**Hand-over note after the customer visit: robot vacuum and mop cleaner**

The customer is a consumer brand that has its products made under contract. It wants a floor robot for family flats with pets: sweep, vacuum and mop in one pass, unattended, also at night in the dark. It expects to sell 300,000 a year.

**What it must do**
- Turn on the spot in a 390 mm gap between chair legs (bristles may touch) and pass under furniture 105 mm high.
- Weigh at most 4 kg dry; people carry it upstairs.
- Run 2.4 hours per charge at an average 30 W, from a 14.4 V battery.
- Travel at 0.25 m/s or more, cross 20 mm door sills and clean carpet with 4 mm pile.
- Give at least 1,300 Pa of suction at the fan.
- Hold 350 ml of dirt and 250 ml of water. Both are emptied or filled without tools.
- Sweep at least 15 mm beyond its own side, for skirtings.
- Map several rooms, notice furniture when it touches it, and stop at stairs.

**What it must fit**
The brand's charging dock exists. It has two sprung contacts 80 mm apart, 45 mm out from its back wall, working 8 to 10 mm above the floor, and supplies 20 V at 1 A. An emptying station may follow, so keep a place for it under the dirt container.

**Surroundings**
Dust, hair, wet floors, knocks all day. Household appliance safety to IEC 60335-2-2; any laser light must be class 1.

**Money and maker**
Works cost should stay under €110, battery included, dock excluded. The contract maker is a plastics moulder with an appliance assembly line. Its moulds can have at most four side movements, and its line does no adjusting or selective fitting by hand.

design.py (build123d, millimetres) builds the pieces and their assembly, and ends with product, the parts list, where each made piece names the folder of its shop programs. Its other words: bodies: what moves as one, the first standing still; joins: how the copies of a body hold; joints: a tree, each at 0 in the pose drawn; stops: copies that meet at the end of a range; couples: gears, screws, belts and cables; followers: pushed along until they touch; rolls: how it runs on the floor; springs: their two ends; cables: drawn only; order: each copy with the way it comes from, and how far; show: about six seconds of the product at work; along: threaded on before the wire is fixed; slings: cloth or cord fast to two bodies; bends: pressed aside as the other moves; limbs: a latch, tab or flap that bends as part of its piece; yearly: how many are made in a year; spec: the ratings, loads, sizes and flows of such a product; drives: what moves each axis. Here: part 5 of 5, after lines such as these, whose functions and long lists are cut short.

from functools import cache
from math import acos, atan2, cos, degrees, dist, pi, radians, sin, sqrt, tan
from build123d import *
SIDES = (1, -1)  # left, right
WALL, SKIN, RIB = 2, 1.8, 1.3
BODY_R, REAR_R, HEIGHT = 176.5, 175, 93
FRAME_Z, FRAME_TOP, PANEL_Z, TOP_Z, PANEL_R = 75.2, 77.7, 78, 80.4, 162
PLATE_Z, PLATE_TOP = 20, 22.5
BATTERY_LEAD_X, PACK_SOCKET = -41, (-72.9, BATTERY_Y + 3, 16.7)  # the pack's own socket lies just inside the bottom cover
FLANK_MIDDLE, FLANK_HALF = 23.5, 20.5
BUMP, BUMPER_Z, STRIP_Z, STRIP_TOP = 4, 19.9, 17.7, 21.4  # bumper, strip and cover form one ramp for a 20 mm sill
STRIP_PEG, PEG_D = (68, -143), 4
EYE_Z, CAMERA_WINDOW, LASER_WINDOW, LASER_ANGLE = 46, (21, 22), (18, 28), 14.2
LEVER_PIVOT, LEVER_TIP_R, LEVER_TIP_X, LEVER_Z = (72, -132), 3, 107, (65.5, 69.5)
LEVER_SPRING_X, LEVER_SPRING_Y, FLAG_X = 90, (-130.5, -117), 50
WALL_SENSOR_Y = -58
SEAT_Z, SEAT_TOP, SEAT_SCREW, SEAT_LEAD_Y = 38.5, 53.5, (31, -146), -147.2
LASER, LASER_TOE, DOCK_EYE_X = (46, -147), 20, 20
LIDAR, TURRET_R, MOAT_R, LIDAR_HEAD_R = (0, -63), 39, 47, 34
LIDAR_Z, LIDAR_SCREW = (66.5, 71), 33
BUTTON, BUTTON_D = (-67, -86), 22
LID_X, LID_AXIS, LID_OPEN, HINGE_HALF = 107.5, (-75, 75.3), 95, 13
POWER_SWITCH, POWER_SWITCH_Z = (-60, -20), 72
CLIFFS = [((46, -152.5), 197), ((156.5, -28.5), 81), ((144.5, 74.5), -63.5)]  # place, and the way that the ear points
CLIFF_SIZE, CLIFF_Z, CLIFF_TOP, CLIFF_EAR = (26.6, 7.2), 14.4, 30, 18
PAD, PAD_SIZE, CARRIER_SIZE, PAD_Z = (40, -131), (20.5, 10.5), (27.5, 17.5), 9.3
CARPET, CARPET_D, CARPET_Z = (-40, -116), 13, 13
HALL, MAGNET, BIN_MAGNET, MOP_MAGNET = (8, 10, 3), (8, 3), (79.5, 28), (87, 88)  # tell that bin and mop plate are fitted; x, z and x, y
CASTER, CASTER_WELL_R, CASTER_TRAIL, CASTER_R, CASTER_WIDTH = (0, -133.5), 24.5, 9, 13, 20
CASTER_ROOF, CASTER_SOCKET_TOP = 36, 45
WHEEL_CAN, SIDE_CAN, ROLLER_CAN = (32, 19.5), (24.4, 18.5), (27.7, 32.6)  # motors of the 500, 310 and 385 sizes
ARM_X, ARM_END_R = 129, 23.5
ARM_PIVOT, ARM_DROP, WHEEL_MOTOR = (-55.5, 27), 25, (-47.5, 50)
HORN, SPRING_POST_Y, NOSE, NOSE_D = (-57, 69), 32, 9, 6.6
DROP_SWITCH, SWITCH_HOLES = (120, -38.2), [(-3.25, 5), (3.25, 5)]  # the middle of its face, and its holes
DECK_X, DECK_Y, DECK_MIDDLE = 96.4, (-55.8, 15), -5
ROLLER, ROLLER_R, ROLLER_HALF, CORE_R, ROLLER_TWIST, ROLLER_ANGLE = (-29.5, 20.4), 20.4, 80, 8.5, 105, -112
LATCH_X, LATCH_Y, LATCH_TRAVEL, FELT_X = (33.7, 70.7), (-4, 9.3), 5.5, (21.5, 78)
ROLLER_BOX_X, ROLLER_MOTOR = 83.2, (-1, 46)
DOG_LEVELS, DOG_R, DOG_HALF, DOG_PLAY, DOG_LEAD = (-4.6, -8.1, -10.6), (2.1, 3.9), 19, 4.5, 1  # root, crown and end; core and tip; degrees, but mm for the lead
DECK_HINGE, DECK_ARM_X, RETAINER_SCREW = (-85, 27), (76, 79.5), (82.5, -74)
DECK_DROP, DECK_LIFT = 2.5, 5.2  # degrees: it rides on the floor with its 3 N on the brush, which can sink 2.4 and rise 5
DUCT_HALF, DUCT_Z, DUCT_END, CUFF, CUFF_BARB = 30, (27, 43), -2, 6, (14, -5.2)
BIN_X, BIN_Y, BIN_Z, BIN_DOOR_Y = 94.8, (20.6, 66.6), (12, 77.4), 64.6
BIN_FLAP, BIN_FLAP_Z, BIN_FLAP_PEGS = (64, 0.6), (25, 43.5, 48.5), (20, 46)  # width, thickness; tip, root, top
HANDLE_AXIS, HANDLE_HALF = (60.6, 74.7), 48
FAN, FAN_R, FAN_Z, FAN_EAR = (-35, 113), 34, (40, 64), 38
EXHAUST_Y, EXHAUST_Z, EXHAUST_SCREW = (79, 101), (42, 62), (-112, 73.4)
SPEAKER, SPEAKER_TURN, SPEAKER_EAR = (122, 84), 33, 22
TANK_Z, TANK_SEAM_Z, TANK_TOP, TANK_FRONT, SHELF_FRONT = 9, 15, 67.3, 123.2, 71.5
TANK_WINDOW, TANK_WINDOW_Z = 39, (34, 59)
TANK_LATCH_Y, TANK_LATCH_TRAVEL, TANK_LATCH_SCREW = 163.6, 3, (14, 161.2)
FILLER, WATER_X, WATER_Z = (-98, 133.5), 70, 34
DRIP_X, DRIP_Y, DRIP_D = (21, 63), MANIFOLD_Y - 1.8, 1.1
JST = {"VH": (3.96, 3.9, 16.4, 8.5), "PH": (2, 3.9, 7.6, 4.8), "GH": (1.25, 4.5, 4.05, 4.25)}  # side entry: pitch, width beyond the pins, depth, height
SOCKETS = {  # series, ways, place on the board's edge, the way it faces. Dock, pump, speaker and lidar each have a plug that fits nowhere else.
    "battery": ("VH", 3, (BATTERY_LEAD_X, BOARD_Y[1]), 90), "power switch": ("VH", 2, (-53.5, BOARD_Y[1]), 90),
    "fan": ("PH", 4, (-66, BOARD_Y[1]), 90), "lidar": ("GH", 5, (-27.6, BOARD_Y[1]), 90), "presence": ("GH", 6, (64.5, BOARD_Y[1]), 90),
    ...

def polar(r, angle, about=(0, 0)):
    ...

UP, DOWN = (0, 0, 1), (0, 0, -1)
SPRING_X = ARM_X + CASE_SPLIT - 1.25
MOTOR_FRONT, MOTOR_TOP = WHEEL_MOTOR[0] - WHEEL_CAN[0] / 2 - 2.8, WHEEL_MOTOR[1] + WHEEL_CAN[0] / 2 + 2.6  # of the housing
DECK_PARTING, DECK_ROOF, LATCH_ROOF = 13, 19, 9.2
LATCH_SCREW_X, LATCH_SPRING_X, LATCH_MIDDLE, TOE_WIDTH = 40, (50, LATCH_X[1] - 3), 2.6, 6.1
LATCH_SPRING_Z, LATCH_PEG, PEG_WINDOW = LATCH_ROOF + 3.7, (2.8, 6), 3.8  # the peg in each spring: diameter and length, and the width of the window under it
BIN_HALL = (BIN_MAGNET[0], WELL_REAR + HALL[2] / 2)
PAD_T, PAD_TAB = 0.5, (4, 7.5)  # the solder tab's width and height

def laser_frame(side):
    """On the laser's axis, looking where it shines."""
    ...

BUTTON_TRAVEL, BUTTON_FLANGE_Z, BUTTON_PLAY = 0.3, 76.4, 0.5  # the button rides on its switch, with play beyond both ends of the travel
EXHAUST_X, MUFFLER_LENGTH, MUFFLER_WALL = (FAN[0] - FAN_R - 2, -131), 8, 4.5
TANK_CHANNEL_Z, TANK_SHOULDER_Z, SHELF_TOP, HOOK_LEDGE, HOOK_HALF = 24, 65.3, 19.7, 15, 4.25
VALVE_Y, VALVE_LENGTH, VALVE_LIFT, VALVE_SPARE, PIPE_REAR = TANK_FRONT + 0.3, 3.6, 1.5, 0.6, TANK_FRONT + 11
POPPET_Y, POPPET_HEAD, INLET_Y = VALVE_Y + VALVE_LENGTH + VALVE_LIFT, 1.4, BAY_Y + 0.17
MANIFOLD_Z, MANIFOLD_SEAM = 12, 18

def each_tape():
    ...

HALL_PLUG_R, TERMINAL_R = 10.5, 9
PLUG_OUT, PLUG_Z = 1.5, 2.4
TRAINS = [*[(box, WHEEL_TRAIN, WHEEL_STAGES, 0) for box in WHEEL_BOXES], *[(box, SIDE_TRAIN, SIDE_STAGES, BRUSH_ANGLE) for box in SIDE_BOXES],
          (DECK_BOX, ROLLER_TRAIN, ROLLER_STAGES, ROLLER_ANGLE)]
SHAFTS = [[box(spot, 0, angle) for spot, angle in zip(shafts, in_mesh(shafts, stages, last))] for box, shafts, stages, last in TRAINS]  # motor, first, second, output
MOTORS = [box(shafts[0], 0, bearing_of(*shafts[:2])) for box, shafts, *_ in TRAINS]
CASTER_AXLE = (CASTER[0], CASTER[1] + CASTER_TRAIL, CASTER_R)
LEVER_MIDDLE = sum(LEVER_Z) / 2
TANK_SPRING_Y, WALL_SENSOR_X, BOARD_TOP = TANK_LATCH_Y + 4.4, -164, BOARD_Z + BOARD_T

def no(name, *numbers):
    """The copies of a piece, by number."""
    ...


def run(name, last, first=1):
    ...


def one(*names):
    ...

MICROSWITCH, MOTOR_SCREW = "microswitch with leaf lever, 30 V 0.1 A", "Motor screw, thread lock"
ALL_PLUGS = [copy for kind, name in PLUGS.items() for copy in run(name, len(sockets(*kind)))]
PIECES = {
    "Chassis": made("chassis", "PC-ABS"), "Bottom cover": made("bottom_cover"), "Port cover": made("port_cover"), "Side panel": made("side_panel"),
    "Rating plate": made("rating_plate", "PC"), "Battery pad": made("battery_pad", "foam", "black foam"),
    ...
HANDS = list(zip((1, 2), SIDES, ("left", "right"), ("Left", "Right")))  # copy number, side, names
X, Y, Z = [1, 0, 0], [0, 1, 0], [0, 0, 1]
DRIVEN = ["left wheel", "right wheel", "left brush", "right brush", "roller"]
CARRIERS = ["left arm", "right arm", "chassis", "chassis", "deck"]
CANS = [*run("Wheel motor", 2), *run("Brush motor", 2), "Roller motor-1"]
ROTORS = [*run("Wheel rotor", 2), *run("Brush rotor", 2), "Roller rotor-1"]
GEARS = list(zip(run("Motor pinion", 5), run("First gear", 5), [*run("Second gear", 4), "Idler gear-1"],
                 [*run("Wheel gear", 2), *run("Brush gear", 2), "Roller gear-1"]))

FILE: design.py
CASES = [*one("Left arm case", "Right arm case", "Left brush case", "Right brush case", "Roller gear plate")]
SHAFT_NAMES = [[f"{name} motor", f"{name} first gear", f"{name} second gear", name] for name in DRIVEN]
GUARD = ["Guard-1", *run("Guard wire", 2), *run("Guard lip", 3), *run("Guard flap", 6), *run("Guard pad", 4)]
TAPES = len(each_tape())
MOP = [*one("Mop plate", "Mop cloth", "Cloth binding", "Cloth hem"), "Magnet-2", *run("Hook tape", TAPES), *run("Loop tape", TAPES)]

BODIES = {
    "chassis": ["Chassis-1"],
    **{f"{hand} arm": [*one(f"{Hand} arm case", f"{Hand} arm cover"), f"Wheel motor-{k}", f"Wheel bearing-{k}",
                       f"End bearing-{k}", *run("Gear pin", 2 * k, 2 * k - 1),
                       *run(MOTOR_SCREW, 2 * k, 2 * k - 1), *run("Arm screw", 3 * k, 3 * k - 2)] for k, _, hand, Hand in HANDS},
    **{f"{hand} wheel": [f"{name}-{k}" for name in ("Wheel", "Tyre", "Axle", "Wheel gear", "Wheel bearing inner ring", "End bearing inner ring")]
       for k, _, hand, _ in HANDS},
    **{f"{hand} brush": [f"Side brush-{k}", f"Brush gear-{k}", f"{Hand} brush clip-1", *run("Brush tuft", 3 * k, 3 * k - 2)] for k, _, hand, Hand in HANDS},
    **{name: copies for names, gears, rotor in zip(SHAFT_NAMES, GEARS, ROTORS) for name, copies in zip(names, ([rotor, gears[0]], [gears[1]], [gears[2]]))},
    "deck": [*one("Deck", "Roller gear plate", "Roller gear cover", "Roller motor", "Roller bearing", "Bearing cap"), "End bearing-3",
             *no("Gear pin", 9, 10), *no(MOTOR_SCREW, 9, 10), *run("Gear cover screw", 3), *GUARD],
    "roller": [*one("Roller core", "Roller drive end", "Roller idle end", "Roller pin", "Roller gear", "Roller bearing inner ring"),
               "End bearing inner ring-3", *run("Bristle row", 2), *run("Roller blade", 2)],
    **{f"{hand} latch": [f"{Hand} latch-1", f"Latch screw-{k}"] for k, _, hand, Hand in HANDS},
    **{f"{hand} lever": [f"{Hand} bumper lever-1"] for _, _, hand, Hand in HANDS},
    "caster": one("Caster fork", "Caster stem", "Caster clip", "Caster axle"), "caster roller": one("Caster roller"),
    "lidar": one("Lidar head"), "fan": one("Blower impeller"), "button": one("Button", "Start switch stem"), "lid": ["Lid-1", *run("Lid hinge", 2)],
    "bumper": [*one("Bumper", "Bumper rim", "Bumper band", "Camera window", "Badge", "Wall sensor", "Bumper strip"), *run("Laser window", 2), *run("Strip screw", 8)],
    "bin": [*one("Bin", "Bin door", "Bin flap", "Door seal", "Magnet", "Filter"), *run("Handle keeper", 2)], "bin handle": one("Bin handle"),
    "tank": [*one("Tank", "Tank base", "Tank latch screw", "Filler plug", "Tank valve"), *MOP], "tank latch": one("Tank latch"), "poppet": one("Valve poppet"),
}


def joint(kind, moves, on, at, axis, span=None, **more):
    return {"name": moves, "type": kind, "on": on, "moves": moves, "at": [round(v, 3) for v in at], "axis": axis, **({"range": span} if span else {}), **more}


HANDLE_UP, BIN_LIFT, TANK_PULL, LEVER_SWING, FLAP_OPEN = 120, 75, 115, 7, 70
JOINTS = [
    *[joint("hinge", f"{hand} arm", "chassis", (s * ARM_X, *ARM_PIVOT), [-1, 0, 0], [0, ARM_DROP], lifted=True) for _, s, hand, _ in HANDS],
    joint("hinge", "deck", "chassis", (0, *DECK_HINGE), X, [-DECK_DROP, DECK_LIFT], lifted=True, holds_by="load"),  # the floor carries it
    *[joint("hinge", name, carrier, tuple(place.position), Z if carrier == "chassis" else X) for names, carrier,
      shafts in zip(SHAFT_NAMES, CARRIERS, SHAFTS) for name, place in list(zip(names, shafts))[::-1]],
    joint("hinge", "caster", "chassis", (*CASTER, CASTER_ROOF), Z), joint("hinge", "caster roller", "caster", CASTER_AXLE, X),
    joint("hinge", "lidar", "chassis", (*LIDAR, LIDAR_Z[1]), Z), joint("hinge", "fan", "chassis", (*FAN, FAN_Z[1]), Z),
    joint("slide", "bumper", "chassis", (0, STRIP_PEG[1], PLATE_TOP), Y, [0, BUMP]),
    *[joint("hinge", f"{hand} lever", "chassis", (s * LEVER_PIVOT[0], LEVER_PIVOT[1], LEVER_MIDDLE), [0, 0, s], [0, LEVER_SWING]) for _, s, hand, _ in HANDS],
    *[joint("slide", f"{hand} latch", "deck", (DECK_MIDDLE + s * LATCH_X[1], LATCH_MIDDLE, LATCH_ROOF), [-s, 0, 0], [0, LATCH_TRAVEL])
      for _, s, hand, _ in HANDS],
    joint("slide", "button", "chassis", (*BUTTON, TOP_Z), [0, 0, -1], [0, BUTTON_TRAVEL]),
    joint("hinge", "lid", "chassis", (0, *LID_AXIS), X, [0, LID_OPEN]),
    joint("slide", "bin", "chassis", (0, sum(BIN_Y) / 2, BIN_Z[0]), Z, [0, BIN_LIFT], comes_out=True, holds_by="hand", after={"lid": LID_OPEN}),
    joint("hinge", "bin handle", "bin", (0, *HANDLE_AXIS), [-1, 0, 0], [0, HANDLE_UP], holds_by="hand", after={"lid": LID_OPEN}),
    joint("slide", "tank", "chassis", (0, TANK_FRONT, TANK_SEAM_Z), Y, [0, TANK_PULL], comes_out=True, after={"tank latch": TANK_LATCH_TRAVEL}),
    joint("slide", "tank latch", "tank", (0, TANK_LATCH_Y, TANK_WINDOW_Z[0]), [0, 0, -1], [0, TANK_LATCH_TRAVEL]),
    joint("slide", "poppet", "tank", (WATER_X, POPPET_Y, WATER_Z), [0, -1, 0], [-VALVE_SPARE, VALVE_LIFT]),
]
STOPS = [
    *[{"joint": f"{hand} arm", "at": at, "between": one(f"{Hand} arm case", f"{Hand} wheel housing")} for _, _, hand, Hand in HANDS for at in (0, ARM_DROP)],
    {"joint": "deck", "at": -DECK_DROP, "between": one("Deck", "Chassis")}, {"joint": "deck", "at": DECK_LIFT, "between": one("Deck", "Deck retainer")},
    *[{"joint": "bumper", "at": at, "between": one("Bumper strip", "Chassis")} for at in (0, BUMP)],
    *[{"joint": f"{hand} latch", "at": at, "between": one(f"{Hand} latch", "Guard")} for _, _, hand, Hand in HANDS for at in (0, LATCH_TRAVEL)],
    {"joint": "button", "at": BUTTON_TRAVEL, "between": one("Start switch stem", "Start switch")},
    {"joint": "lid", "at": 0, "between": one("Lid", "Upper frame")}, {"joint": "lid", "at": LID_OPEN, "between": one("Lid hinge", "Left wheel housing")},
    {"joint": "tank", "at": 0, "between": one("Tank base", "Chassis")}, {"joint": "bin", "at": 0, "between": one("Bin", "Chassis")},
    *[{"joint": "bin handle", "at": at, "between": one("Bin handle", other)} for at, other in ((0, "Bin"), (HANDLE_UP, "Bin door"))],
    {"joint": "tank latch", "at": 0, "between": one("Tank latch", "Tank latch screw")},
    {"joint": "tank latch", "at": TANK_LATCH_TRAVEL, "between": one("Tank latch", "Tank")},
    {"joint": "poppet", "at": -VALVE_SPARE, "between": one("Valve poppet", "Tank")},
    {"joint": "poppet", "at": VALVE_LIFT, "between": one("Valve poppet", "Tank valve")},
]
COUPLES = [{"follows": names[k], "drive": names[k + 1], "ratio": -stages[k][2] / stages[k][1], "between": [gears[k], gears[k + 1]]}
           for names, gears, (_, _, stages, _) in zip(SHAFT_NAMES, GEARS, TRAINS) for k in (2, 1, 0)]
SPRINGS = [spring for k, s, hand, _ in HANDS for spring in (
    {"copy": f"Wheel spring-{k}", "from": [f"{hand} arm", [s * SPRING_X, HORN[0] + 1.5, HORN[1]]],
     "to": ["chassis", [s * SPRING_X, SPRING_POST_Y - 1.5, HORN[1]]]},
    {"copy": f"Lever spring-{k}", "from": [f"{hand} lever", [s * LEVER_SPRING_X, LEVER_SPRING_Y[0], LEVER_MIDDLE]],
     "to": ["chassis", [s * LEVER_SPRING_X, LEVER_SPRING_Y[1], LEVER_MIDDLE]]},
    {"copy": f"Latch spring-{k}", "from": ["deck", [DECK_MIDDLE + s * LATCH_SPRING_X[0], LATCH_MIDDLE, LATCH_SPRING_Z]],
     "to": [f"{hand} latch", [DECK_MIDDLE + s * LATCH_SPRING_X[1], LATCH_MIDDLE, LATCH_SPRING_Z]]})]
SPRINGS += [{"copy": "Tank latch spring-1", "from": ["tank", [0, TANK_SPRING_Y, TANK_CHANNEL_Z]],
             "to": ["tank latch", [0, TANK_SPRING_Y, TANK_WINDOW_Z[0] - 1]]},
            {"copy": "Valve spring-1", "from": ["poppet", [WATER_X, POPPET_Y + POPPET_HEAD, WATER_Z]], "to": ["tank", [WATER_X, PIPE_REAR + 0.3, WATER_Z]]}]


def joined(how, host, *copies):
    return [[copy, host, how] for copy in copies]


JOINS = [
    ["Sensor sleeve-1", "Chassis-1", "press"], *joined("glue", "Chassis-1", *run("Port cover", 2), *one("Rating plate", "Water inlet"), *run("Hall switch", 2)),
    *joined("glue", "Bottom cover-1", *run("Battery pad", 2)),
    *[[gears[0], rotor, "press"] for gears, rotor in zip(GEARS, ROTORS)], *[[f"Gear pin-{k + 1}", CASES[k // 2], "press"] for k in range(10)],
    *[pair for k, _, _, Hand in HANDS for pair in (
        [f"Wheel-{k}", f"Axle-{k}", "overmould"],
        *joined("press", f"Axle-{k}", f"Wheel gear-{k}", f"Wheel bearing inner ring-{k}", f"End bearing inner ring-{k}"),
        [f"Tyre-{k}", f"Wheel-{k}", "overmould"],
        [f"Wheel bearing-{k}", f"{Hand} arm case-1", "press"], [f"End bearing-{k}", f"{Hand} arm cover-1", "press"],
        *joined("press", f"{Hand} wheel housing-1", f"Arm pivot-{k}", f"Drop switch-{k}"),
        *joined("overmould", f"Side brush-{k}", *run("Brush tuft", 3 * k, 3 * k - 2)), [f"{Hand} brush clip-1", f"Side brush-{k}", "press"],
        [f"{Hand} brush clip-1", f"Brush gear-{k}", "snap"],
        [f"Felt seal-{k}", f"{Hand} brush cover-1", "glue"], [f"Pad carrier-{k}", f"Charging pad-{k}", "overmould"], [f"Lid hinge-{k}", "Lid-1", "weld"])],
    *joined("glue", "Mop plate-1", "Magnet-2", *run("Hook tape", TAPES)), *joined("sew", "Mop cloth-1", *one("Cloth binding", "Cloth hem"), *run("Loop tape", TAPES)),
    *[[loop, hook, "glue"] for loop, hook in zip(run("Loop tape", TAPES), run("Hook tape", TAPES))],
    *joined("press", "Caster fork-1", *one("Caster stem", "Caster axle")),
    ["Roller bearing-1", "Roller gear plate-1", "press"], ["Roller bearing inner ring-1", "Roller gear-1", "press"],
    ["End bearing-3", "Bearing cap-1", "press"],
    *joined("press", "Roller pin-1", "Roller idle end-1", "End bearing inner ring-3"),
    *joined("weld", "Roller core-1", *one("Roller drive end", "Roller idle end")),
    *joined("glue", "Roller core-1", *run("Bristle row", 2), *run("Roller blade", 2)),  # on feet 6.4 wide: 0.3 MPa at the rated torque
    ["Bellows-1", "Deck-1", "glue"],
    *joined("glue", "Guard-1", *run("Guard wire", 2), *run("Guard lip", 3), *run("Guard flap", 6), *run("Guard pad", 4)),
    *[[f"Cliff sensor-{k}", f"Cliff window-{k}", "glue"] for k in range(1, 7)], ["Carpet sensor-1", "Sensor sleeve-1", "press"],
    *joined("solder", "Main board-1", "Start switch-1", *ALL_PLUGS),
    *joined("glue", "Fan duct-1", *one("Bin seal", "Duct gasket", "Fan mount")), ["Muffler-1", "Exhaust duct-1", "glue"],
    ["Manifold-1", "Manifold lid-1", "weld"],
    *joined("press", "Inlet hose-1", *one("Water inlet", "Pump")), *joined("press", "Outlet hose-1", *one("Pump", "Manifold lid")),  # stretched a fifth over their spigots
    ["Power switch-1", "Upper frame-1", "snap"], ["Turret cap-1", "Turret guard-1", "glue"], ["Turret disc-1", "Turret cap-1", "glue"],
    ["Bumper rim-1", "Bumper-1", "weld"], *joined("glue", "Bumper-1", *one("Bumper band", "Wall sensor", "Camera window"), *run("Laser window", 2)),
    ["Badge-1", "Bumper rim-1", "glue"],
    *joined("glue", "Bin-1", "Bin flap-1", *run("Handle keeper", 2)), *joined("glue", "Bin door-1", *one("Door seal", "Magnet")),
    ["Bin door-1", "Bin-1", "snap"], ["Filter-1", "Bin door-1", "press"],
    ["Tank-1", "Tank base-1", "weld"], ["Filler plug-1", "Tank-1", "press"], ["Tank valve-1", "Tank-1", "snap"],
    ["Mop plate-1", "Tank base-1", "snap"],
]


def put(copies, way=None, travel=40, **more):
    """A step of the assembly: the copies come from that way."""
    return {"put": [copies] if isinstance(copies, str) else copies, **({"from": [round(v, 4) for v in way], "travel": travel} if way else {}), **more}


def group(name, *steps):
    return {"group": name, "steps": list(steps)}


def back(way):
    return [-v for v in way]


def geared_motor(k, way):
    """The motor, its screws and its pinion, and the gears' pins, into the case of train k."""
    return [put([CANS[k], ROTORS[k]], back(way), 50), put(no(MOTOR_SCREW, 2 * k + 1, 2 * k + 2), way, 20),
            put(GEARS[k][0], way, 20), put(no("Gear pin", 2 * k + 1, 2 * k + 2), way, 20)]


def wheel_module(k, s, hand, Hand):
    out, in_ = [s, 0, 0], [-s, 0, 0]
    return [group(f"{hand} tyred wheel", put(f"Axle-{k}"), put(f"Wheel-{k}", in_), put(f"Tyre-{k}", out)),
            group(f"{hand} wheel module", put(f"{Hand} arm case-1"), put([f"Wheel bearing-{k}", f"Wheel bearing inner ring-{k}"], out),
                  *geared_motor(k - 1, out), put(f"@{hand} tyred wheel", in_, 50),
                  put(GEARS[k - 1][2], out), put(GEARS[k - 1][1], out), put(GEARS[k - 1][3], out),
                  put([f"End bearing-{k}", f"End bearing inner ring-{k}"], out), put(f"{Hand} arm cover-1", out),
                  put(run("Arm screw", 3 * k, 3 * k - 2), out), put(f"{Hand} wheel housing-1", UP, 70), put(f"Arm pivot-{k}", out, 60),
                  put([f"Drop switch-{k}", f"Drop switch lever-{k}"], UP), put(f"Wheel spring-{k}", UP))]


def side_drive(k, s, hand, Hand):
    return [group(f"{hand} side drive", put(f"{Hand} brush case-1"), *geared_motor(k + 1, DOWN), put(GEARS[k + 1][2], DOWN),
                  put(GEARS[k + 1][1], DOWN), put(GEARS[k + 1][3], DOWN),
                  put(f"{Hand} brush cover-1", DOWN), put(no("Brush cover screw", k, k + 2), UP), put(f"Felt seal-{k}", DOWN)),
            group(f"{hand} side brush", put(run("Brush tuft", 3 * k, 3 * k - 2)), put(f"Side brush-{k}", UP), put(f"{Hand} brush clip-1", DOWN)),
            group(f"{hand} contact", put(f"Charging pad-{k}"), put(f"Pad carrier-{k}", UP))]


ORDER = [
    *[step for hand in HANDS for step in wheel_module(*hand) + side_drive(*hand)],
    group("roller", put("Roller core-1"),
          *[put(copy, (0, *polar(1, ROLLER_ANGLE + ROLLER_TWIST / 2 + 90 * k))) for k,
            copy in enumerate(("Bristle row-1", "Roller blade-1", "Bristle row-2", "Roller blade-2"))],
          put("Roller drive end-1", X), put("Roller idle end-1", back(X)),
          put("Roller pin-1", back(X)), put(["End bearing-3", "End bearing inner ring-3"], back(X)), put("Bearing cap-1", back(X))),
    group("roller drive", put("Roller gear plate-1"), put(one("Roller bearing", "Roller bearing inner ring"), back(X)), *geared_motor(4, X),
          put("Roller gear-1", X), put("Idler gear-1", X), put("First gear-5", X),
          put("Roller gear cover-1", X)),
    group("deck", put("Deck-1"), put("@roller drive", X, 60), put(run("Gear cover screw", 3), X), put("Bellows-1", Y),
          put("@roller", turn={"at": [ROLLER_BOX_X + DOG_LEVELS[1], *ROLLER], "axis": Y, "angle": -9.8}, path=[[-5.5, 0, -0.95], [0, 0, -50]])),
    group("guard", put("Guard-1"), put(run("Guard lip", 3), DOWN), put(run("Guard flap", 6), DOWN),
          put(run("Guard pad", 4), DOWN), put(run("Guard wire", 2), DOWN),
          *[put(f"{Hand} latch-1", path=[[-s * LATCH_TRAVEL, 0, 0], [0, 0, -25]]) for _, s, _, Hand in HANDS],
          put(run("Latch screw", 2), UP), put(run("Latch spring", 2), UP)),
    group("brush deck", put("@guard"),
          put("@deck", path=[[0, -2.2, 0], [0, 0, 30]],
              aside={copy: [-s * LATCH_TRAVEL, 0, 0] for _, s, hand, _ in HANDS for copy in BODIES[f"{hand} latch"]})),
    group("caster", put("Caster fork-1"), put("Caster stem-1", UP), put("Caster roller-1", DOWN), put("Caster axle-1", X, 50)),
    group("sensor head", put("Sensor seat-1"), put(["Camera-1", *run("Dock receiver", 2), *run("Line laser", 2)], UP), put("Sensor seat-2", UP)),
    group("board", put("Main board-1"), put(one("Start switch", "Start switch stem"), UP), put(ALL_PLUGS, UP)),
    group("fan", put("Fan duct-1"), put("Duct gasket-1", DOWN), put("Bin seal-1", back(Y)), put("Fan mount-1", UP), put(one("Blower", "Blower impeller"), UP),
          put(no("Foot screw", 7, 8), UP), put("Exhaust duct-1", back(X), 80), put("Muffler-1", back(X))),
    group("pump", put("Pump-1"), put("Outlet hose-1", back(Y)), put("Inlet hose-1", Y)), group("manifold", put("Manifold-1"), put("Manifold lid-1", UP)),
    group("lid", put("Lid-1"), put(run("Lid hinge", 2), DOWN)),
    group("top", put("Upper frame-1"), put("Turret guard-1", UP), put(run("Turret screw", 3), DOWN), put("Turret cap-1", UP), put("Turret disc-1", UP),
          put(one("Lidar", "Lidar head"), DOWN, 50), put(run("Lidar screw", 4), DOWN),
          put("Power switch-1", UP), put("Button-1", UP), put("@lid", path=[[0, 0, 0.1], [0, 0, 40]]), put("Front panel-1", UP),
          put(run("Panel screw", 4), DOWN), put(run("Light barrier", 2), DOWN), put(run("Barrier screw", 2), DOWN),
          put(one("Left bumper lever", "Right bumper lever"), DOWN), put(run("Lever screw", 2), DOWN), put(run("Lever spring", 2), DOWN)),
    group("bumper", put("Bumper-1"), put("Camera window-1", back(Y)), put(run("Laser window", 2), Y), put("Wall sensor-1", X),
          put("Bumper band-1", back(Y), 200), put("Bumper rim-1", UP), put("Badge-1", UP)),
    group("bin door", put("Bin door-1"), put("Filter-1", back(Y)), put("Door seal-1", back(Y)), put("Magnet-1", Y)),
    group("bin", put("Bin-1"), put("Bin flap-1", Y, 60), put("Bin handle-1", Y, 60), put(run("Handle keeper", 2), Y), put("@bin door", Y)),
    group("cloth", put("Mop cloth-1"), put("Cloth binding-1", DOWN), put("Cloth hem-1", back(Y)), put(run("Loop tape", TAPES), UP)),
    group("mop", put("Mop plate-1"), put("Magnet-2", UP), put(run("Hook tape", TAPES), DOWN), put("@cloth", X, 270)),
    group("tank", put("Tank-1"), put("Tank base-1", DOWN), put("Valve spring-1", back(Y)), put("Valve poppet-1", back(Y)), put("Tank valve-1", back(Y)),
          put("Filler plug-1", UP), put("Tank latch spring-1", UP, 60), put("Tank latch-1", UP, 60), put("Tank latch screw-1", UP),
          put("@mop", DOWN)),
    group("bottom cover", put("Bottom cover-1"), put(run("Battery pad", 2), UP)),

    group("robot", put("Chassis-1"), put([*run("Port cover", 2), "Rating plate-1"], DOWN), put("Sensor sleeve-1", DOWN), put("Carpet sensor-1", DOWN),
          *[put(f"Side panel-{k}", (*polar(1, 90 - s * (90 - FLANK_MIDDLE)), 0)) for k, s, *_ in HANDS],
          put(run("Side panel screw", 4), UP, 70), put(run("Hall switch", 2), UP, 70),
          put(run("Cliff window", 6), UP, 70), put(run("Cliff sensor", 6), UP, 70), put(run("Cliff screw", 6), UP, 70),
          put("@left contact", DOWN), put("@right contact", DOWN), put(run("Carrier screw", 2), UP, 70),
          put("@caster", DOWN, 60), put("Caster clip-1", back(X), 12), put("Counterweight-1", UP), put(run("Counterweight screw", 2), UP),
          *[put(f"@{hand} {module}", UP, 80) for module in ("wheel module", "side drive") for hand in ("left", "right")],
          put([*run("Housing screw", 6), *run("Brush case screw", 6)], UP, 70),
          put("@brush deck", UP, 80), put("Deck retainer-1", UP, 70), put(run("Retainer screw", 2), UP, 60),
          put("Water inlet-1", Y, 60), put("@pump", path=[[0, -5, 0], [0, 0, 70]]), put("@fan", UP, 80), put("Speaker-1", UP, 70),
          put([*run("Foot screw", 6), "Foot screw-9"], UP, 70), put("@manifold", DOWN), put(run("Manifold screw", 2), DOWN),
          put("@sensor head", UP, 60), put(run("Seat screw", 2), UP, 60), put("@board", UP), put(run("Board screw", 6), UP),
          put("@bin", UP, BIN_LIFT),
          put("@top", UP, 70), put(run("Frame screw", 6), DOWN, 70),  # its leads are plugged in while it is held 70 above its place
          put("@bumper", back(Y), 200),  # the wall sensor's plug goes in at the board's front edge, while the bumper is still 100 away
          put("Bumper strip-1", DOWN), put(run("Strip screw", 8), DOWN),
          put("Battery-1", DOWN, 60), put("@bottom cover", DOWN), put(run("Cover screw", 8), DOWN),
          put("@left side brush", DOWN), put("@right side brush", DOWN)),
    put("@tank"), put("@robot", back(Y), TANK_PULL, aside={"Tank latch-1": [0, 0, -TANK_LATCH_TRAVEL]}),
]


def lead(socket, d, colours, *corners, shift=0, to="chassis", free=1):
    """The cores, side by side, of a cable from a socket of the main board, by its corners; the first is how far it runs straight out.
    The last points (free) go with the body at its far end."""
    _, _, spot, turn = SOCKETS[socket]
    start, colours = Vector(*polar(shift, turn + 90, polar(PLUG_OUT, turn, spot)), BOARD_TOP + PLUG_Z), colours.split()
    line = [start, start + Vector(*polar(corners[0], turn)), *map(Vector, corners[1:])]
    ways, half = [(b - a).normalized() for a, b in zip(line, line[1:])], 0.55 * d * (len(colours) - 1)
    marks = [(start, ways[0], Vector(*polar(1, turn + 90)))]  # place, direction, and the way that the cores lie
    for corner, before, after in zip(line[1:], ways, ways[1:]):
        angle, side = before.get_angle(after), marks[-1][2]
        setback = (BEND * d + half) * tan(radians(angle / 2))
        marks += [(corner - before * setback, before, side), (corner + after * setback, after, side.rotate(Axis((0, 0, 0), before.cross(after)), angle))]
    marks.append((line[-1], *marks[-1][1:]))
    return [{"d": d, "finish": f"{colour} rubber",
             "through": [[to if k >= len(marks) - free else "chassis", [round(v, 2) for v in at + side * (1.1 * d * core - half)], [round(v, 3) for v in way]]
                         for k, (at, way, side) in enumerate(marks)]}
            for core, colour in enumerate(colours)]


def terminal(motor_number, length, side):
    return tuple((MOTORS[motor_number] * Pos(0, side * TERMINAL_R, -length - 3.5)).position)


def side_leads(k, s, hand, _):
    at = lambda x, y, z: (s * x, y, z)
    channel = lambda z: [at(100, -77, z), at(144, -70.5, z)]  # round the front of the wheel housing
    (front, _), (side, _), (rear, _), drop_y = *CLIFFS, DROP_SWITCH[1] + 8.2
    hall = tuple((MOTORS[k - 1] * Pos(-HALL_PLUG_R, 0, -WHEEL_CAN[1] - 4.3)).position)
    wheel_y = SOCKETS[f"{hand} wheel"][2][1] - 2 * s
    brush = [terminal(k + 1, SIDE_CAN[1], s * t) for t in SIDES]
    laser, behind = (tuple(laser_frame(s).from_local_coords((0, 0, -back_by))) for back_by in (12, 21))
    return [lead(f"{hand} wheel", 0.8, "red black white grey yellow blue", 5.5, at(85, wheel_y, 47),
                 at(97, hall[1], 47), at(97, *hall[1:]), hall, shift=-2, to=f"{hand} arm", free=3),
            *[lead(f"{hand} brush", 1.1, colour, 4.5 + 2 * n, at(84 + 2 * n, -108, 61.5), (*tip[:2], 61.5), tip, shift=s * (2 * n - 1)) for n,
              (tip, colour) in enumerate(zip(sorted(brush, key=lambda p: -p[1]), ("red", "black")))],
            lead(f"{hand} flank", 1.6, "blue", 6, *channel(40), at(150.5, -61, 40), at(*side, 40), at(*side, CLIFF_TOP + 1), shift=-s),
            lead(f"{hand} flank", 1.6, "blue", 7, *channel(43), at(150.5, -61, 43), at(148.9, 10, 43),
                 at(148.9, 62, 43), at(*rear, 43), at(*rear, CLIFF_TOP + 1), shift=s),
            *[lead(f"{hand} wheel", 0.9, colour, 9 + n, at(90 + n, -56, 69), at(90 + n, drop_y, z + 1.7 * n), at(x, drop_y, z + 0.9 * n), shift=5 + 2 * n)
              for n, (colour, x, z) in enumerate((("yellow", DROP_SWITCH[0] - 5.35, MOTOR_TOP + 2.9), ("black", DROP_SWITCH[0], MOTOR_TOP + 2.9)))],
            lead(f"{hand} front", 1.2, "blue", 5.5, at(65, -133, 35.5), at(*front, 35.5), at(*front, CLIFF_TOP + 1), shift=-1.5 * s),
            lead(f"{hand} front", 0.9, "red black", 4.5, at(64, behind[1], EYE_Z), behind, laser, shift=1.5 * s),
            lead(f"{hand} receiver", 1.2, "white", 4.7, at(DOCK_EYE_X, SEAT_LEAD_Y, EYE_Z), at(DOCK_EYE_X, -152.7, EYE_Z)),
            lead(f"{hand} barrier", 1.2, "white", 4.7, at(8, -148, 66), at(8, -158, 66), at(FLAG_X - 4, -153, 68),  # service loop
                 at(FLAG_X - 4, -143, 72.5), at(FLAG_X - 4, LEVER_PIVOT[1] - 2.5, 72.5))]


# Electrics
# VBAT 14.4 V (12 to 16.8), 3 A running and 7.2 A with every motor at its peak: from the pack, by 10 A plugs and 20 AWG leads,
# through the 8 A fuse F1 and the 10 A power switch. It feeds the bridges, the switches and both converters.
# Charge 20 V, 1 A: from the two pads, through a diode to the MAX1873 charger, which limits it to 0.9 A and 16.8 V. The charger runs
# from the dock alone, so it wakes a pack that has cut off; the controller can only stop it, when the pack is full or its thermistor is hot.
# 5 V, 2 A: step-down from VBAT, for lidar, pump and amplifier. 3.3 V, 2 A: step-down, for controller, Linux module, encoders, lasers and sensors.
# Wheel motors, 1.2 A peak: one DRV8871 bridge each, which also brakes; motor, Hall encoder and drop switch of a module share its "wheel" socket.
# Roller (2 A peak), side brushes (0.5 A) and pump (0.2 A): low-side switches with free-wheel diodes, on the sockets of their names.
# Both brush motors have their marked terminal on pin 1; the right-hand socket has its poles exchanged, so that they turn against each other.
# Shunts under the switches of roller and brushes let the controller stop one that jams.
# Blower, 1.3 A: its own driver; supply through the 2 A fuse F2, speed command and tachometer on the "fan" socket. Lidar: 5 V and a serial line on the "lidar" socket.
# Side and rear cliff sensors: "flank" sockets. Front cliff sensors and lasers (0.1 A, on low-side switches): "front" sockets.
# Hall switches for bin and mop plate: "presence" socket. No blower without the bin, and no pump without the plate.
# Camera, dock receivers, bumper barriers, wall sensor, carpet sensor and speaker have sockets of their own.
# The two-way PH plugs (roller, brushes) all carry VBAT and a low-side switch. Dock (PH, 3 ways), pump (GH, 3) and speaker (GH, 2) differ from them and from each other.
# The four- and six-way GH plugs all have 3.3 V on pin 1 and ground on pin 2 (and 6), and signals between; the lidar's 5 V has the only five-way one.
# What is fixed in the top (lidar, power switch, barriers) has a lead of 100 or more, which lies in a service loop.
# While the controller is in reset, pull-downs keep every motor off: 4k7 against the pull-up of its JTDI pin (right bridge), 10k on the blower's command.
# Stop: the power switch cuts every drive; the start button, the drop switches and the cliff sensors stop them through the controller.
BEND, PAD_TIP = 3.2, (PAD[0] + PAD_SIZE[0] / 2 + 0.75, PAD[1] - 0.5, PAD_Z + PAD_TAB[1])  # BEND: radius in diameters
LEADS = [
    *[cable for hand in HANDS for cable in side_leads(*hand)],
    *[lead("battery", 1.7, colour, 9 - 2 * n, (BATTERY_LEAD_X - 4 * n - 11, -41.5 - 2 * n, 56.5), (PACK_SOCKET[0] - 1.8 * n, -41.5 - 2 * n, 56 + 1.8 * n),
           (PACK_SOCKET[0] - 1.8 * n, -66, 46), (PACK_SOCKET[0] - 1.8 * n, -66, PACK_SOCKET[2]), (PACK_SOCKET[0] - 1.8 * n, *PACK_SOCKET[1:]), shift=JST["VH"][0] * n)
      for n, colour in ((-1, "black"), (0, "white"), (1, "red"))],
    *[lead("power switch", 1.7, "red", 17 - 2 * s, (-80 - s, -33.5 - 2 * s, 60), (-80 - s, 9 + s, 57.5), (POWER_SWITCH[0] + 3.5 * s, 9 + s, 57.5),
           (POWER_SWITCH[0] + 3.5 * s, POWER_SWITCH[1] + 2.4, 57.5), shift=JST["VH"][0] / 2 * s) for s in SIDES],
    lead("fan", 1, "blue yellow black red", 5, (-99.9, -38, 65), (-99.9, 70, 66.5), (-82, FAN[1], 66.5), (FAN[0] - 19.5, FAN[1], 66.5)),
    lead("lidar", 0.8, "red black white green", 12, (-41, -28, 62), (-41, 10, 62), (-32, 10, 62), (-32, LIDAR[1] + 42, 62), (-26.2, LIDAR[1] + 42, 62)),
    *[lead("roller", 1.3, colour, 10, (x, tip[1] - 12, 66), (x, tip[1], 66), (x, *tip[1:]), tip, shift=shift, to="deck", free=3)
      for x, tip, shift, colour in ((39, terminal(4, ROLLER_CAN[1], -1), -1, "red"), (35, terminal(4, ROLLER_CAN[1], 1), 1, "black"))],
    lead("pump", 1, "red black", 11, (100.7, -39.5, 62.5), (100.7, 20, 62.5), (100.3, 70, 60), (85, 89, 57), (WATER_X, 101, 55), (WATER_X, 101, WATER_Z + 8.5)),
    lead("speaker", 1, "red black", 8.7, (100.7, -41.8, 66), (100.7, 20, 66), (100.2, 60, 63.5), (*SPEAKER, 63.5), (*SPEAKER, 58)),
    lead("presence", 0.7, "red black yellow", 3.8, (100.7, -46.7, 57), (100.7, 20, 57), (100.3, 75, 53), (*BIN_HALL, 53), (*BIN_HALL, PLATE_TOP + HALL[1]), shift=-1.9),
    lead("presence", 0.7, "red black green", 6.4, (100.7, -44.1, 59.6), (100.7, 20, 59.6), (100.3, MOP_MAGNET[1], 54), (*MOP_MAGNET, 54),
         (*MOP_MAGNET, PLATE_TOP + HALL[2]), shift=1.9),
    lead("dock", 1.3, "red", 5, (64.5, -122.5, 33), (*PAD_TIP[:2], 33), PAD_TIP, shift=-2),
    lead("dock", 1.3, "black", 7, (66.5, -119.5, 45), (-PAD_TIP[0], -121.2, 45), (-PAD_TIP[0], PAD_TIP[1], 33), (-PAD_TIP[0], *PAD_TIP[1:]), shift=2),
    lead("carpet", 1.4, "grey", 5, (-64.5, -119.5, 36), (*CARPET, 36), (*CARPET, PLATE_TOP)),
    lead("camera", 1.2, "white", 4.7, (0, SEAT_LEAD_Y, EYE_Z), (0, -152.7, EYE_Z)),
    lead("wall", 1.2, "green", 9, (-72, -149, 59), (-108, -126, 55), (-136, -101, 52), (-150.5, -77, EYE_Z),
         (WALL_SENSOR_X + 4.3, WALL_SENSOR_Y - 3.96, EYE_Z), to="bumper", free=3),
]

product = {
    "name": "Robot vacuum and mop with lidar", "yearly": 300000, "pieces": PIECES, "bodies": BODIES, "joins": JOINS,
    "joints": JOINTS, "stops": STOPS, "couples": COUPLES, "springs": SPRINGS,
    "followers": [*[{"joint": f"{hand} lever", "between": one(f"{Hand} bumper lever", "Bumper"), "toward": -1} for _, _, hand, Hand in HANDS],
                  {"joint": "poppet", "between": one("Valve poppet", "Water inlet"), "toward": 1}],
    "bends": [[f"Drop switch lever-{k}", f"{Hand} arm case-1"] for k, _, _, Hand in HANDS],
    "limbs": [{"name": "bin flap", "of": "Bin flap-1", "at": [DECK_MIDDLE, BIN_Y[0] + SKIN, BIN_FLAP_Z[1]], "axis": X, "range": [0, FLAP_OPEN],
               "box": [[DECK_MIDDLE + s * BIN_FLAP[0], BIN_Y[0] + SKIN + s, z] for s, z in ((-1, BIN_FLAP_Z[0] - 1), (1, BIN_FLAP_Z[1]))]}],
    "slings": [["Bellows-1", "chassis", "deck"]],
    "rolls": {"along": back(Y), "wheels": [["left wheel", "Tyre-1"], ["right wheel", "Tyre-2"], ["caster roller", "Caster roller-1"]]},
    "drives": [*[{"joint": name, "by": [can, rotor], "rated": rated, "peak": peak, "speed": 6 * rpm} for name, can, rotor,
                 (rated, peak, rpm) in zip(DRIVEN, CANS, ROTORS, 2 * [(0.2, 0.8, 80)] + 2 * [(0.04, 0.15, 150)] + [(0.06, 0.3, 1000)])],
               {"joint": "lidar", "by": one("Lidar", "Lidar head"), "rated": 0.003, "peak": 0.01, "speed": 6 * 300},
               {"joint": "fan", "by": one("Blower", "Blower impeller"), "rated": 0.008, "peak": 0.016, "speed": 6 * 15000}],
    "cables": [core for cores in LEADS for core in cores], "order": ORDER,
    "show": [{"move": {"roll": 250, "lidar": 720, "fan": 1440, "roller": 1080, "left brush": -540, "right brush": 540}, "seconds": 3, "steady": True},
             {"move": {"bumper": BUMP, "deck": DECK_LIFT}, "seconds": 0.3},
             {"move": {"bumper": 0, "deck": 0, "caster": 180, "roll": 200, "lidar": 900}, "seconds": 0.7},
             {"move": {"lid": LID_OPEN, "tank latch": TANK_LATCH_TRAVEL}, "seconds": 1},
             {"move": {"bin handle": 90, "bin": BIN_LIFT, "tank": TANK_PULL}, "seconds": 1.2}],
    "spec": {"size": [None, 2 * BODY_R, HEIGHT], "grams": 3600, "volts": 14.4, "watts": 30, "run_hours": 2.4,  # the dry robot's mass is an estimate
             "flows": [{"of": "water", "bar": 0.1, "in": [WATER_X, TANK_FRONT + 7, WATER_Z - 10], "out": [-DRIP_X[1], DRIP_Y, MANIFOLD_Z], "bore": 1},
                       {"of": "air", "in": [DECK_MIDDLE, DUCT_END - 4, sum(DUCT_Z) / 2], "out": [EXHAUST_X[1] + 10, sum(EXHAUST_Y) / 2, sum(EXHAUST_Z) / 2],
                        "open": {"bin flap": FLAP_OPEN}}]},
}
